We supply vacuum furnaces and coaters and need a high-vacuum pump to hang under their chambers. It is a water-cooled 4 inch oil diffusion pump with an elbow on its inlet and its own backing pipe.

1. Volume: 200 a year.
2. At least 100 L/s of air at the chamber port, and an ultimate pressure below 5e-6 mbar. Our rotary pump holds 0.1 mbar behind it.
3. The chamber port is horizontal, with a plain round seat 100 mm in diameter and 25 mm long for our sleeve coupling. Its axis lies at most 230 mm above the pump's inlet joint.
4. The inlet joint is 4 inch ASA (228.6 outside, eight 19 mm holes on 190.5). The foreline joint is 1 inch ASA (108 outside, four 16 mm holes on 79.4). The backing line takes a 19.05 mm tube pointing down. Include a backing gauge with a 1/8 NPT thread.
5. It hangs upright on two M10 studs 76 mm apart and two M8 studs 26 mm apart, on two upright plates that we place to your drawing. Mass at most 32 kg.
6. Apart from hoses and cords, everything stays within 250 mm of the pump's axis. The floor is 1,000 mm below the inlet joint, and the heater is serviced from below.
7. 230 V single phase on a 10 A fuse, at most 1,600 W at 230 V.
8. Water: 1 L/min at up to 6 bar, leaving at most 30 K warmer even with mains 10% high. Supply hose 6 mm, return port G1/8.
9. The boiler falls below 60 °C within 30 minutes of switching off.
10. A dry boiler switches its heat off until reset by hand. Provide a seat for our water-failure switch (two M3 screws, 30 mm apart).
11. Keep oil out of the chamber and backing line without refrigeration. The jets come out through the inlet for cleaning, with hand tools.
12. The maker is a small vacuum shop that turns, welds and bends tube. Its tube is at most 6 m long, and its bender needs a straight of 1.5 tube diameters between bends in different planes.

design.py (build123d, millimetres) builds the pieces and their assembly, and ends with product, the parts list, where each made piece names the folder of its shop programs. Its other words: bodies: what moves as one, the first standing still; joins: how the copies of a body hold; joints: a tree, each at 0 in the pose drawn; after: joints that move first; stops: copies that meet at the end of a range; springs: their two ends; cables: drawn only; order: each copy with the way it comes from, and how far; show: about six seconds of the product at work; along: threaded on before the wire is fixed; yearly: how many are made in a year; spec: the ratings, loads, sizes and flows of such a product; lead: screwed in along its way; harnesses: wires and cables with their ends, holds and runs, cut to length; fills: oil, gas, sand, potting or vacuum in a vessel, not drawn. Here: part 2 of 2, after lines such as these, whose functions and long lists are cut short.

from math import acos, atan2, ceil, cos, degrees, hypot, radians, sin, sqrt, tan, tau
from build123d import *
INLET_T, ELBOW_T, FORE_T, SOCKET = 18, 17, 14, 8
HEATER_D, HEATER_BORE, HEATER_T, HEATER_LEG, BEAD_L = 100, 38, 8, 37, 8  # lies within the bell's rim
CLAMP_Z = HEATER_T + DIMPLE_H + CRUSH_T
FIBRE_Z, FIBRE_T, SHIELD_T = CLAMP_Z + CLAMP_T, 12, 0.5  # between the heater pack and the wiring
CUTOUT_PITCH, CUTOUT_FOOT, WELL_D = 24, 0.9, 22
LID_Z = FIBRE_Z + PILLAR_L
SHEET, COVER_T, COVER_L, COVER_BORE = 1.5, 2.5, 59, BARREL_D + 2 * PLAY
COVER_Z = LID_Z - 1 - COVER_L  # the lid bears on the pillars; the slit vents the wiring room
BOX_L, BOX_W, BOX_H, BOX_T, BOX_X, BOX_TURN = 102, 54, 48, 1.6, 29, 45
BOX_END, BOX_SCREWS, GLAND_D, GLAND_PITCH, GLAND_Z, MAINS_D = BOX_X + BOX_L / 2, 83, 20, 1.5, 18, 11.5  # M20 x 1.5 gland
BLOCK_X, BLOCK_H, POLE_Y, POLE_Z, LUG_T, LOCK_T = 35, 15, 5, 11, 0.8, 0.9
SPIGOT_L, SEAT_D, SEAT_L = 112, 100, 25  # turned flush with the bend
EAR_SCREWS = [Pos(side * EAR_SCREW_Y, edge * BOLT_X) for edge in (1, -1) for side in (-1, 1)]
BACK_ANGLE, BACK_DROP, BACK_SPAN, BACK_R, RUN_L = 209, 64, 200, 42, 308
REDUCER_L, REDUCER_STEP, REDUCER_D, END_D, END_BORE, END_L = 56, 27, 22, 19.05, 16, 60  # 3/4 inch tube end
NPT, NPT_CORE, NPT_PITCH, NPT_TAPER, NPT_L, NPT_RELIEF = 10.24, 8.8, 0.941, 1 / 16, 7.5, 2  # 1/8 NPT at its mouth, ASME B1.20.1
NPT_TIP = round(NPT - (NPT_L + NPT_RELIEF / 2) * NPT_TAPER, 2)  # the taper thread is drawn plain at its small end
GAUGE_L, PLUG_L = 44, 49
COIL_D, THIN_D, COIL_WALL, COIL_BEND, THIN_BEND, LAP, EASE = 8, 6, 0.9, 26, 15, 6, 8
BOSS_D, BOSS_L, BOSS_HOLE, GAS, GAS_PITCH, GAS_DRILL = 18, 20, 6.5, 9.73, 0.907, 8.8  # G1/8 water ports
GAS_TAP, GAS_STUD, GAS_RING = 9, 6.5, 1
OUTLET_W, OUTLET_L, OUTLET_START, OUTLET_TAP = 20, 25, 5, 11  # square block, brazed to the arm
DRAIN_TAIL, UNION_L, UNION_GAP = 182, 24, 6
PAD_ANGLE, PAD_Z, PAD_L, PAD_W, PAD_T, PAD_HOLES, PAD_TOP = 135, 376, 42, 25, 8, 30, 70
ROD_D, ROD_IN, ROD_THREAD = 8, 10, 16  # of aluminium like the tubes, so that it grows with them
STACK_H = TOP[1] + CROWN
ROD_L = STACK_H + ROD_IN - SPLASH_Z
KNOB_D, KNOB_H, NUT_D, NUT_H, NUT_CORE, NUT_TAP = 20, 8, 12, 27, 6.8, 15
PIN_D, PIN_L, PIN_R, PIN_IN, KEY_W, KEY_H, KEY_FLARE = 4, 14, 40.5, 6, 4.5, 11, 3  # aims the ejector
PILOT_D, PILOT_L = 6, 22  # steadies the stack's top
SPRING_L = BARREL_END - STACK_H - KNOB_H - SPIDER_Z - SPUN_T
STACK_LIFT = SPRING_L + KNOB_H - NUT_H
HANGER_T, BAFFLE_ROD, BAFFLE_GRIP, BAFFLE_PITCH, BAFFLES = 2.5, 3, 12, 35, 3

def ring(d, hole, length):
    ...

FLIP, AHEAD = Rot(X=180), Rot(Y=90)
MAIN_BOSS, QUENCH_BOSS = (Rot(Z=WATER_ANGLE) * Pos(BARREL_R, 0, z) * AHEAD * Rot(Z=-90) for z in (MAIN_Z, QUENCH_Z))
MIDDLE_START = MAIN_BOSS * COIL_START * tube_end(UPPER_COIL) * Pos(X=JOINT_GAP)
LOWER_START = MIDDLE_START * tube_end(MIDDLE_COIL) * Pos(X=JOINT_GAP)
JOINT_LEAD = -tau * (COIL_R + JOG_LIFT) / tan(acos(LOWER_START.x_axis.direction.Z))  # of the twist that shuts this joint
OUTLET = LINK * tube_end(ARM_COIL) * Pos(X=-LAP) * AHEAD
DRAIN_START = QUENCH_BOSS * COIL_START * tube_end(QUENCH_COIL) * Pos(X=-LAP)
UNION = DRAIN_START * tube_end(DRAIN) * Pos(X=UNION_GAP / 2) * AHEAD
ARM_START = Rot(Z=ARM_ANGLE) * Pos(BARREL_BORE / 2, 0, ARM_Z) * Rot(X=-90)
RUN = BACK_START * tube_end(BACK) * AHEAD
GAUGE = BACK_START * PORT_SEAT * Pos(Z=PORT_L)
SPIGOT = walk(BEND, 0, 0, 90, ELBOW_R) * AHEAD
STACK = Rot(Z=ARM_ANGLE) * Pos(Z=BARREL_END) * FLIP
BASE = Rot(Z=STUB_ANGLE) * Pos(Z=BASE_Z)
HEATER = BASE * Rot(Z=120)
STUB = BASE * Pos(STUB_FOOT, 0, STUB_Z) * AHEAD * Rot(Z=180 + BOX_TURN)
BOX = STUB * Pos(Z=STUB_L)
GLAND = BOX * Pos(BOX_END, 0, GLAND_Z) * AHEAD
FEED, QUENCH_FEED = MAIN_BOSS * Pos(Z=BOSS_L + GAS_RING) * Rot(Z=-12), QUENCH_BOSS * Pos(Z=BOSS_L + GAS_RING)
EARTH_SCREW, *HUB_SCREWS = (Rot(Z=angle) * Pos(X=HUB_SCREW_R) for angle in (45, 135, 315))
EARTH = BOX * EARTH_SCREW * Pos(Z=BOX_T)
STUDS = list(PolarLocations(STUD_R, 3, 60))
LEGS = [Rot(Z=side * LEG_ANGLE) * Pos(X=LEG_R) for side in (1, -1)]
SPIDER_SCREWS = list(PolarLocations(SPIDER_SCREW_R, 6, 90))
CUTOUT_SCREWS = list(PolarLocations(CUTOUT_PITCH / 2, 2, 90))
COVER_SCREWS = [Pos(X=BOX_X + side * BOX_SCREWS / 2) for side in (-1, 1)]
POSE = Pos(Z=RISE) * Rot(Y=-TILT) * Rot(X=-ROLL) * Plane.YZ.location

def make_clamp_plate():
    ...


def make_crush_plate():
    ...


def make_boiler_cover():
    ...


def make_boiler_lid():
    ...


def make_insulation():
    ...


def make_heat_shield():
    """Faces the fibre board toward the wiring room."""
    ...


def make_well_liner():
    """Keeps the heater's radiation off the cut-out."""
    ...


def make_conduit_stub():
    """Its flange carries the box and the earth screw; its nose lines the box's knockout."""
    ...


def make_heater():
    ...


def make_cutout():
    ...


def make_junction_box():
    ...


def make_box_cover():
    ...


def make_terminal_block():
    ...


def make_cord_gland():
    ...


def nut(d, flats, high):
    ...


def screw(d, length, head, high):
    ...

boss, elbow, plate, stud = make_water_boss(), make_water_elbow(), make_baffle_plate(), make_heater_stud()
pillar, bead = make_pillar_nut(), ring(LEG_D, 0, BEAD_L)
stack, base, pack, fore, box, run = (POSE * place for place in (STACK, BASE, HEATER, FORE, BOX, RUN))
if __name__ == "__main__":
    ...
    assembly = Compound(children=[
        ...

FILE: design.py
        base * Pos(Z=COVER_Z) * make_boiler_cover(),  # Boiler cover-1
        POSE * STUB * make_conduit_stub(),  # Conduit stub-1
        *[base * p * stud for p in STUDS],  # Clamp stud
        pack * make_heater(),  # Heater-1
        *[pack * p * Pos(Z=HEATER_LEG - BEAD_L) * bead for p in LEGS],  # Heater bead
        pack * Pos(Z=CLAMP_Z) * FLIP * make_crush_plate(),  # Crush plate-1
        pack * Pos(Z=CLAMP_Z) * make_clamp_plate(),  # Clamp plate-1
        *[base * p * Pos(Z=FIBRE_Z) * pillar for p in STUDS],  # Pillar nut
        base * make_cutout(),  # Thermal cutout-1
        *[base * p * Pos(Z=CUTOUT_FOOT) * screw(3, 5, 5.6, 2.4) for p in CUTOUT_SCREWS],  # Cutout screw
        pack * Pos(Z=FIBRE_Z - FIBRE_T) * make_well_liner(),  # Well liner-1
        pack * Pos(Z=FIBRE_Z) * make_insulation(),  # Insulation-1
        pack * Pos(Z=FIBRE_Z + FIBRE_T) * make_heat_shield(),  # Heat shield-1
        base * Pos(Z=LID_Z) * make_boiler_lid(),  # Boiler lid-1
        *[base * p * Pos(Z=LID_Z + SHEET) * screw(4, 8, 7.6, 2.2) for p in STUDS],  # Lid screw
        box * make_junction_box(),  # Junction box-1
        *[box * p * Pos(Z=BOX_T) * screw(4, 8, 8, 3.1) for p in HUB_SCREWS],  # Box screw
        POSE * GLAND * FLIP * Pos(Z=BOX_T) * nut(GLAND_D, 24, 3),  # Locknut-1
        POSE * GLAND * make_cord_gland(),  # Cord gland-1
        box * Pos(BLOCK_X, 0, BOX_T) * make_terminal_block(),  # Terminal block-1
        box * Pos(BLOCK_X, 0, BOX_T + BLOCK_H) * screw(3, 20, 5.6, 2.4),  # Block screw-1
        box * Pos(X=BLOCK_X) * FLIP * nut(3, 5.5, 2.4),  # Block nut-1
        POSE * EARTH * Pos(Z=LUG_T) * ring(7.6, 4.1, LOCK_T),  # Earth lock washer-1
        POSE * EARTH * Pos(Z=LUG_T + LOCK_T) * screw(4, 10, 8, 3.1),  # Earth screw-1
        box * Pos(Z=BOX_H) * make_box_cover(),  # Box cover-1
        *[box * p * Pos(Z=BOX_H + BOX_T) * screw(4, 6, 8, 3.1) for p in COVER_SCREWS],  # Cover screw
    ])


def at(place, *point):
    return tuple((POSE * place * Pos(*point)).position)


def way(place, *vector):
    return tuple(Vector(at(place, *vector)) - Vector(at(place, 0, 0, 0)))


def copies(name, count):
    return [f"{name}-{k + 1}" for k in range(count)]


def made(material, finish, *names, **more):
    return {name: {"folder": name.lower().replace(" ", "_"), "material": material, "finish": finish, **more} for name in names}


def bought(name, material, finish, grams, *threads):
    return {"bought": name, "material": material, "finish": finish, "grams": grams, "threads": list(threads)}


def thread(male, d, pitch, z0, z1, x=0, y=0):
    return {"male": male, "d": d, "pitch": pitch, "from": [x, y, z0], "to": [x, y, z1]}


def chain(kind, *names):
    names = [name if "-" in name else name + "-1" for name in names]
    return [[a, b, kind] for a, b in zip(names, names[1:])]


def put(names, place, travel=40):
    """A step of the order: the copies come from along the place's z."""
    return {"put": [names] if isinstance(names, str) else names, "from": way(place, 0, 0, 1), "travel": travel}


def each(name, count, place, travel=40):
    return [put(copy, place, travel) for copy in copies(name, count)]


def group(name, first, *steps):
    return {"group": name, "steps": [{"put": [first]}, *steps]}


def end(copy, by, place, point, out):
    return {"on": copy, "by": by, "at": at(place, *point), "out": way(place, *out)}


def pole(side, row):
    return end("Terminal block-1", "ferrule", BOX, (BLOCK_X + 9 * side, POLE_Y * row, BOX_T + POLE_Z), (side, 0, 0))


STAINLESS, BLACK, BRIGHT = "stainless steel 304L", "black paint", "stainless steel"
HANDY_BOX = "steel handy box 102 x 54 x 48 with blank cover"
GAUGE_SET = "thermocouple vacuum gauge tube, 1/8 NPT sealed with PTFE tape, with octal plug"
ELEMENT = "flat ring heating element 230 V 1450 W, mineral insulated, 100 x 38 x 8, with cold ends and nickel leads"
HOT_WIRE = "1.5 mm2 nickel mica-glass 450 C"  # with bare nickel receptacles and a glass sleeve
TIERS = ("Lower ring", "Lower skirt", "Middle tube", "Middle ring", "Middle skirt", "Centre tube", "Top ring", "Jet cap", "Stack nut")
VOLTS, WATTS = 230, 1450
AMPS, PIPE_END = round(WATTS / VOLTS, 1), RUN_L + REDUCER_L - SOCKET + END_L

product = {
    "name": "Oil diffusion pump with inlet elbow",
    "yearly": 200,
    "pieces": {
        # Heat-resistant paint, outside only: bores, seal faces and the heater's seat stay bare
        **made(STAINLESS, BLACK, "Barrel", inside=BRIGHT),
        **made(STAINLESS, BLACK, "Inlet flange", "Foreline arm", "Foreline flange", "Boiler floor", "Boiler cover", "Boiler lid"),
        **made("mild steel S235", BLACK, "Wide ear", "Narrow ear"),
        **made("copper", BLACK, "Upper coil", "Middle coil", "Lower coil", "Quench coil", "Arm coil", "Switch pad"),
        **made("brass CW617N", BLACK, "Water boss", "Outlet socket"),
        **made(STAINLESS, BRIGHT, "Elbow flange", "Elbow neck", "Elbow spigot", "Backing flange", "Backing bend", "Backing run",
               "Reducer", "Backing end", "Gauge port", "Drain tube", "Drain tail", "Pillar nut", "Heat shield", "Conduit stub",
               "Baffle hanger", "Baffle rod", "Baffle plate", "Crush plate", "Clamp plate"),
        **made(STAINLESS, BRIGHT, "Stack nut", threads=[thread(False, ROD_D, 1.25, 0, NUT_TAP)]),
        **made("stainless steel 304", BRIGHT, "Stack spring"),
        **made("aluminium 6061-T6", "aluminium", "Tie rod", threads=[thread(True, ROD_D, 1.25, ROD_L - ROD_THREAD, ROD_L)]),
        **made("aluminium 6061-T6", "aluminium", "Outer tube", "Middle tube", "Centre tube", "Lower ring", "Middle ring", "Top ring", "Ejector nozzle"),
        **made("aluminium 5052-H32", "aluminium", "Lower skirt", "Middle skirt", "Jet cap", "Boiler bell", "Splash baffle"),
        **made("copper", "nickel", "Cold cap", "Cold cap spider"),
        **made("ceramic fibre board", "white ceramic", "Insulation", "Well liner"),
        "Elbow bend": bought("butt-weld elbow 90 degrees, short radius, NPS 3 1/2 schedule 10S, 101.6 x 3.05, radius 89, 304L", STAINLESS, BRIGHT, 1050),
        "Water elbow": bought("swivel compression elbow G1/8, 6 mm tube", "brass", "nickel", 30, thread(True, GAS, GAS_PITCH, 0, -GAS_STUD)),
        "Coil coupling": bought("copper capillary coupling, 8 mm tube", "copper", BLACK, 2.4),
        "Drain union": bought("compression union, 6 mm tube", "stainless steel 316", BRIGHT, 16),
        "Gauge tube": bought(GAUGE_SET, "stainless steel 304", "nickel", 60, thread(True, NPT_TIP, NPT_PITCH, 1, -7)),
        "Gauge plug": bought(GAUGE_SET, "bakelite", "black plastic", 35),
        "Heater": bought(ELEMENT, "stainless steel 310", BRIGHT, 230),
        "Heater bead": bought(ELEMENT, "steatite ceramic", "white ceramic", 0.4),
        "Thermal cutout": bought("ceramic thermal cut-out 380 C, normally closed, manual reset, 250 V 16 A", "steatite ceramic", "white ceramic", 8),
        "Clamp stud": bought("weld stud M6 x 25, ISO 13918 PT, A2", "stainless steel 304", BRIGHT, 5, thread(True, 6, 1, 2, 25)),
        "Junction box": bought(HANDY_BOX, "galvanised steel DX51D", "zinc steel", 230, *[thread(False, 4, 0.7, BOX_H - 3, BOX_H, p.position.X) for p in COVER_SCREWS]),
        "Box cover": bought(HANDY_BOX, "galvanised steel DX51D", "zinc steel", 75),
        "Terminal block": bought("fused terminal block, 2 poles, 2.5 mm2, 250 V, with fuse 5 x 20, T 10 A", "PA6", "white plastic", 15),
        "Cord gland": bought("brass cable gland M20 x 1.5, cable 7 to 13 mm, IP68", "brass", "nickel", 40, thread(True, GLAND_D, GLAND_PITCH, 0, -7)),
        "Locknut": bought("thin panel nut M20x1.5, hexagon 24, 3 thick, brass", "brass", "nickel", 5, thread(False, GLAND_D, GLAND_PITCH, 0, 3)),
        "Earth lock washer": bought("spring lock washer M4, DIN 127 B, 4.1 x 7.6 x 0.9, A2", "stainless steel 304", BRIGHT, 0.2),
        "Spider screw": bought("vented countersunk socket screw M3 x 10, A2", "stainless steel 304", BRIGHT, 0.7, thread(True, 3, 0.5, -1.9, -10)),
        "Port ring": bought("flat sealing ring DIN 7603 10 x 14 x 1, copper, for M10", "copper", "copper", 0.7),
        "Inlet seal": {"bought": "ORING 152x3.53", "material": "rubber FKM"},
        "Foreline seal": {"bought": "ORING 41x3.53", "material": "rubber FKM"},
        **{name: {"bought": size, "material": "stainless steel 304", "finish": BRIGHT} for name, size in {
            "Inlet bolt": "ISO4017 M16x60", "Inlet washer": "ISO7089 M16", "Inlet nut": "ISO4032 M16", "Ear screw": "ISO4017 M8x16",
            "Foreline bolt": "ISO4017 M12x50", "Head washer": "ISO7089 M12", "Foreline washer": "ISO7089 M12", "Foreline nut": "ISO4032 M12",
            "Locating pin": f"ISO2338 {PIN_D}x{PIN_L}", "Pilot pin": f"ISO2338 {PILOT_D}x{PILOT_L}",
            "Cutout screw": "ISO7045 M3x5", "Lid screw": "ISO7380 M4x8", "Block screw": "ISO7045 M3x20", "Block nut": "ISO4032 M3",
            "Box screw": "ISO7045 M4x8", "Earth screw": "ISO7045 M4x10", "Cover screw": "ISO7045 M4x6"}.items()},
    },
    "bodies": {"pump": ["Barrel-1"],
               "jet stack": [name + "-1" for name in ("Splash baffle", "Tie rod", "Outer tube", "Boiler bell", "Ejector nozzle", *TIERS)]},
    # Nothing moves in pumping; an inrush of air can lift the stack a little, and its spring seats it again
    "joints": [{"name": "stack lift", "type": "slide", "on": "pump", "moves": "jet stack",
                "at": at(STACK, 0, 0, 0), "axis": way(STACK, 0, 0, 1), "range": [0, STACK_LIFT]}],
    "stops": [{"joint": "stack lift", "at": 0, "between": ["Outer tube-1", "Boiler floor-1"]},
              {"joint": "stack lift", "at": STACK_LIFT, "between": ["Stack nut-1", "Cold cap-1"]}],
    "show": [{"move": {"stack lift": lift}, "seconds": 3} for lift in (STACK_LIFT, 0)],
    "joins": [
        # TIG welds; those of the vacuum wall from inside where the torch gets in; the floor's is a full-depth butt weld on argon, dressed flush
        *chain("weld", "Inlet flange", "Barrel", "Boiler floor", "Boiler cover", "Conduit stub"),
        *chain("weld", "Barrel", "Foreline arm", "Foreline flange"),
        *chain("weld", "Elbow flange", "Elbow neck", "Elbow bend", "Elbow spigot"),
        *chain("weld", "Backing flange", "Backing bend", "Backing run", "Reducer", "Backing end"),
        *chain("weld", "Backing bend", "Gauge port"),
        *chain("weld", "Boiler bell", "Outer tube", "Ejector nozzle"),
        *chain("weld", "Tie rod", "Splash baffle", "Outer tube"),
        *[[name, "Baffle rod-1", "weld"] for name in ("Baffle hanger-1", *copies("Baffle plate", BAFFLES))],
        *[[name, "Boiler floor-1", "weld"] for name in copies("Clamp stud", 3)],  # stud gun
        # Silver brazed by torch
        *chain("solder", "Barrel", "Water boss-1", "Upper coil", "Barrel", "Water boss-2", "Quench coil", "Barrel"),
        *chain("solder", "Upper coil", "Coil coupling-1", "Middle coil", "Coil coupling-2", "Lower coil", "Arm coil", "Foreline arm"),
        *chain("solder", "Switch pad", "Middle coil", "Barrel", "Lower coil"),
        *chain("solder", "Arm coil", "Outlet socket", "Foreline arm"),
        *chain("solder", "Quench coil", "Drain tube"),
        *chain("solder", "Cold cap", "Cold cap spider", "Pilot pin"),
        *chain("crimp", "Drain tube", "Drain union", "Drain tail"),  # its nuts swage ferrules onto the tubes
        *chain("press", "Locating pin", "Boiler floor"),
        *chain("press", "Gauge plug", "Gauge tube"),  # pushed on by hand and held by its eight contacts
    ],
    "springs": [{"copy": "Stack spring-1", "from": ["pump", at(STACK, 0, 0, STACK_H + KNOB_H + SPRING_L)],
                 "to": ["jet stack", at(STACK, 0, 0, STACK_H + KNOB_H)]}],
    "order": [
        {"put": ["Boiler floor-1"]}, put("Locating pin-1", STACK), put(copies("Clamp stud", 3), BASE), put("Barrel-1", STACK),
        # The arm is still loose and open at both ends: its annealed coil is threaded over the short end, and gives at the bend like a spring
        group("arm", "Foreline arm-1", {"put": ["Arm coil-1"], "along": "Foreline arm-1"}),
        put("@arm", ARM_START * AHEAD),  # welded while the barrel is bare
        # The barrel's coils come ready wound: each is twisted open a little, slid on from the end on its own side of the arm, and grips as it springs back
        put("Lower coil-1", BASE, 280),
        group("main coil", "Upper coil-1", put("Water boss-1", MAIN_BOSS * AHEAD * FLIP, 15),
              *[put(name, MIDDLE_START * AHEAD, 8) for name in ("Coil coupling-1", "Middle coil-1")], put("Coil coupling-2", LOWER_START * AHEAD, 8)),
        {"put": ["@main coil"], "path": [way(STACK, 0, 0, LAP), way(STACK, 0, 0, 430)], "lead": JOINT_LEAD, "at": at(STACK, 0, 0, 0)},
        group("quench coil", "Quench coil-1", put("Water boss-2", QUENCH_BOSS * AHEAD * FLIP, 15)), put("@quench coil", BASE, 210),
        # Flanges and cover close the ends; the body is leak-tested, and only then is the copper brazed to it
        put("Foreline flange-1", STACK, 220), put("Inlet flange-1", STACK),
        group("cover", "Boiler cover-1", put("Conduit stub-1", STUB)), put("@cover", BASE),
        put("Outlet socket-1", OUTLET), put("Drain tube-1", DRAIN_START * AHEAD), put("Switch pad-1", Rot(Z=PAD_ANGLE) * AHEAD),
        put("Thermal cutout-1", BASE, 70), put(copies("Cutout screw", 2), BASE, 70), put(["Heater-1", *copies("Heater bead", 2)], BASE, 70),
        *[put(name, BASE, 70) for name in ("Crush plate-1", "Clamp plate-1", "Well liner-1", "Insulation-1", "Heat shield-1")],
        put(copies("Pillar nut", 3), BASE, 70),  # with nickel anti-seize
        put("Junction box-1", BOX), put(copies("Box screw", 2), BOX, 60), put("Cord gland-1", GLAND),
        {"put": ["Locknut-1"], "path": [way(BOX, -20, 0, 0), way(BOX, 0, 0, 60)]},
        put("Terminal block-1", BOX, 60), put("Block screw-1", BOX, 70), put("Block nut-1", BOX * FLIP, 12),
        put("Earth lock washer-1", BOX, 60), put("Earth screw-1", BOX, 60),
        put("Boiler lid-1", BASE), put(copies("Lid screw", 3), BASE), put("Box cover-1", BOX), put(copies("Cover screw", 2), BOX),
        # The jet stack is clamped on the bench and lowered as one
        group("jet stack", "Splash baffle-1", put("Tie rod-1", STACK), put("Outer tube-1", STACK, 620), put("Boiler bell-1", BASE, 80),
              put("Ejector nozzle-1", STACK * AHEAD), *[put(name + "-1", STACK, 280) for name in TIERS]),
        put("@jet stack", STACK, 660), put("Stack spring-1", STACK),
        group("cold cap", "Cold cap spider-1", put("Pilot pin-1", BASE), put("Cold cap-1", BASE)),
        put("@cold cap", STACK, 90), put(copies("Spider screw", len(SPIDER_SCREWS)), STACK),
        group("baffle", "Baffle rod-1", put("Baffle hanger-1", STACK), *[put(name, BASE, 90) for name in copies("Baffle plate", BAFFLES)]),
        put("@baffle", STACK, 120), put("Foreline seal-1", STACK),
        group("backing pipe", "Backing bend-1", put("Backing flange-1", BASE), put("Gauge port-1", GAUGE),
              *[put(name, RUN) for name in ("Backing run-1", "Reducer-1", "Backing end-1")]),
        put("@backing pipe", STACK, 20), *each("Head washer", 4, STACK, 20), *each("Foreline bolt", 4, STACK, 52),
        *each("Foreline washer", 4, BASE, 20), *each("Foreline nut", 4, BASE, 20),
        put("Inlet seal-1", STACK),
        group("elbow", "Elbow flange-1", put("Elbow neck-1", STACK), put("Elbow bend-1", STACK), put("Elbow spigot-1", SPIGOT)),
        put("@elbow", STACK), put("Wide ear-1", Rot(X=-90), 80), put("Narrow ear-1", Rot(X=90), 80),
        put(copies("Ear screw", len(EAR_SCREWS)), BASE),
        *each("Inlet bolt", 8, BASE, 65), *each("Inlet washer", 8, STACK), *each("Inlet nut", 8, STACK),
        put(copies("Port ring", 2), MAIN_BOSS, 10), put(copies("Water elbow", 2), MAIN_BOSS, 10),  # only their hexagons turn
        put("Drain union-1", UNION), put("Drain tail-1", UNION),
        put("Gauge tube-1", GAUGE), put("Gauge plug-1", GAUGE),
    ],
    "harnesses": [
        {"name": "Heater link", "after": "Pillar nut-3",
         "ends": {"cut": end("Thermal cutout-1", "spade 6.3", BASE, (0, 6, 19), (0, 0, 1)),
                  "hot": end("Heater bead-1", "lead", HEATER * LEGS[0], (0, 0, HEATER_LEG), (0, 0, 1))},
         "runs": [["cut", 54, at(BASE, -12, 15, 51), "hot"]],
         "wires": [["L1", "cut.1", "hot.1", HOT_WIRE + " brown", AMPS]]},
        {"name": "Heater leads", "after": "Block nut-1",
         "ends": {"cut": end("Thermal cutout-1", "spade 6.3", BASE, (0, -6, 19), (0, 0, 1)),
                  "hot": end("Heater bead-2", "lead", HEATER * LEGS[1], (0, 0, HEATER_LEG), (0, 0, 1)),
                  "l": pole(-1, -1), "n": pole(-1, 1)},
         "holds": {"in": {"at": at(STUB, 0, 0, -10), "along": way(STUB, 0, 0, 1)}, "out": {"at": at(BOX, 0, 0, 2), "along": way(BOX, 0, 0, 1)}},
         "runs": [["cut", 60, at(BASE, 13, -5, 44), "in"], ["hot", 84, at(BASE, 2, 20, 49), "in"], {"via": ["in", 67, "out"], "cover": "white sleeve"},
                  ["out", 26, "l"], ["out", 26, "n"]],
         "wires": [["L", "l.1", "cut.1", HOT_WIRE + " brown", AMPS], ["N", "n.1", "hot.1", HOT_WIRE + " blue", AMPS]]},
        {"name": "Mains cord", "after": "Earth screw-1",  # to the host machine's contactor
         "ends": {"mains": {"by": "open", "at": (1020, -25, 8), "out": (-0.6, 0.72, 0.33)},
                  "jacket": {"by": "strip", "at": at(GLAND, 0, 0, -8), "along": way(GLAND, 0, 0, -1)},
                  "l": pole(1, -1), "n": pole(1, 1),
                  "pe": {**end("Earth screw-1", "ring M4", EARTH, (0, 0, 0), (1, -0.2, 0)), "row": way(BOX, 0, 0, 1)}},
         "holds": {"gland": {"by": "Cord gland-1", "at": at(GLAND, 0, 0, 14), "along": way(GLAND, 0, 0, -1)}},
         "runs": [["mains", 402, (917, 90, 63), (838, 135, 113), "gland", 22, "jacket"], ["jacket", 66, at(BOX, 48, 19, 8), "pe"],
                  *[{"via": ["jacket", 25, core], "cover": "white sleeve"} for core in "ln"]],
         "cables": [{"kind": "3x1.5 heavy rubber mains cable", "d": MAINS_D, "from": "mains", "to": "jacket",
                     "cores": [["L", "1", "1", "brown", AMPS], ["N", "2", "2", "blue", AMPS], ["PE", "3", "3", "green-yellow", 0]]}],
         "wires": [["L", "jacket.1", "l.1", "1.5 mm2 flex brown", AMPS], ["N", "jacket.2", "n.1", "1.5 mm2 flex blue", AMPS],
                   ["PE", "jacket.3", "pe.1", "1.5 mm2 flex green-yellow"]]},
        {"name": "Gauge lead",  # to the host machine's gauge controller
         "ends": {"plug": end("Gauge plug-1", "lead", GAUGE, (0, 0, GAUGE_L + PLUG_L), (0, 0, 1)),
                  "meter": {"by": "open", "at": (-86, -160, 3), "out": (0.95, 0.3, 0)}},
         "runs": [["plug", 138, "meter"]],
         "cables": [{"kind": "4x0.25 cable", "d": 4.8, "from": "plug", "to": "meter", "amps": 0.03}]},
        {"name": "Water hose",  # from the water supply
         "ends": {"feed": end("Water elbow-1", "fitting", FEED, (22, 0, 18), (1, 0, 0)),
                  "tap": {"by": "open", "at": at(Location(), 280, 6, 176), "out": way(Location(), 0, 1, 0)}},
         "runs": [["feed", 440, at(Location(), 65, 133, 78), at(Location(), 135, 152, 105), at(Location(), 215, 142, 146), "tap"]],
         "cables": [{"kind": "blue PU hose 6x4", "d": 6, "from": "feed", "to": "tap"}]},
    ],
    "fills": [{"in": "Boiler floor-1", "of": "silicone oil", "litres": 0.25}],  # filled only while it hangs upright
    "spec": {
        "volts": VOLTS, "watts": WATTS, "hot": {"Heater-1": 550}, "grams": 28300, "mbar": 1e-6, "bar": 6,
        "vacuum": [name + "-1" for name in ("Barrel", "Boiler floor", "Inlet flange", "Foreline arm", "Foreline flange", "Elbow flange", "Elbow neck",
                                            "Elbow bend", "Elbow spigot", "Backing flange", "Backing bend", "Backing run", "Reducer", "Backing end", "Gauge port")],
        "wetted": ["Upper coil-1", "Middle coil-1", "Lower coil-1", "Arm coil-1", "Outlet socket-1", "Quench coil-1", "Drain tube-1",
                   "Drain union-1", "Drain tail-1", *copies("Coil coupling", 2), *copies("Water boss", 2), *copies("Water elbow", 2)],
        "meets": ["silicone oil", "water"],
        "mates": [["Inlet flange-1", "PCD 190.5"], ["Foreline flange-1", "PCD 79.4"], ["Outlet socket-1", "G1/8"], ["Gauge port-1", "1/8 NPT"],
                  ["Backing end-1", "tube 19.05", at(RUN, 0, 0, PIPE_END), way(RUN, 0, 0, 1)],
                  ["Elbow spigot-1", f"sleeve seat {SEAT_D}", at(SPIGOT, 0, 0, SPIGOT_L), way(SPIGOT, 0, 0, 1)]],
        "loads": [{"in": "Barrel-1", "bar": -1}, {"in": "Upper coil-1", "bar": 6}],
        "flows": [{"of": "air", "bar": -1, "in": at(SPIGOT, 0, 0, SPIGOT_L - 5), "out": at(RUN, 0, 0, PIPE_END - 5), "bore": 5},
                  {"of": "water", "bar": 6, "in": at(FEED, 19, 0, 18), "out": at(OUTLET, 0, 0, OUTLET_L - 3), "bore": 4},
                  {"of": "water", "bar": 6, "in": at(QUENCH_FEED, 16, 0, 18), "out": at(UNION, 0, 0, DRAIN_TAIL - 5), "bore": 4}],
    },
}
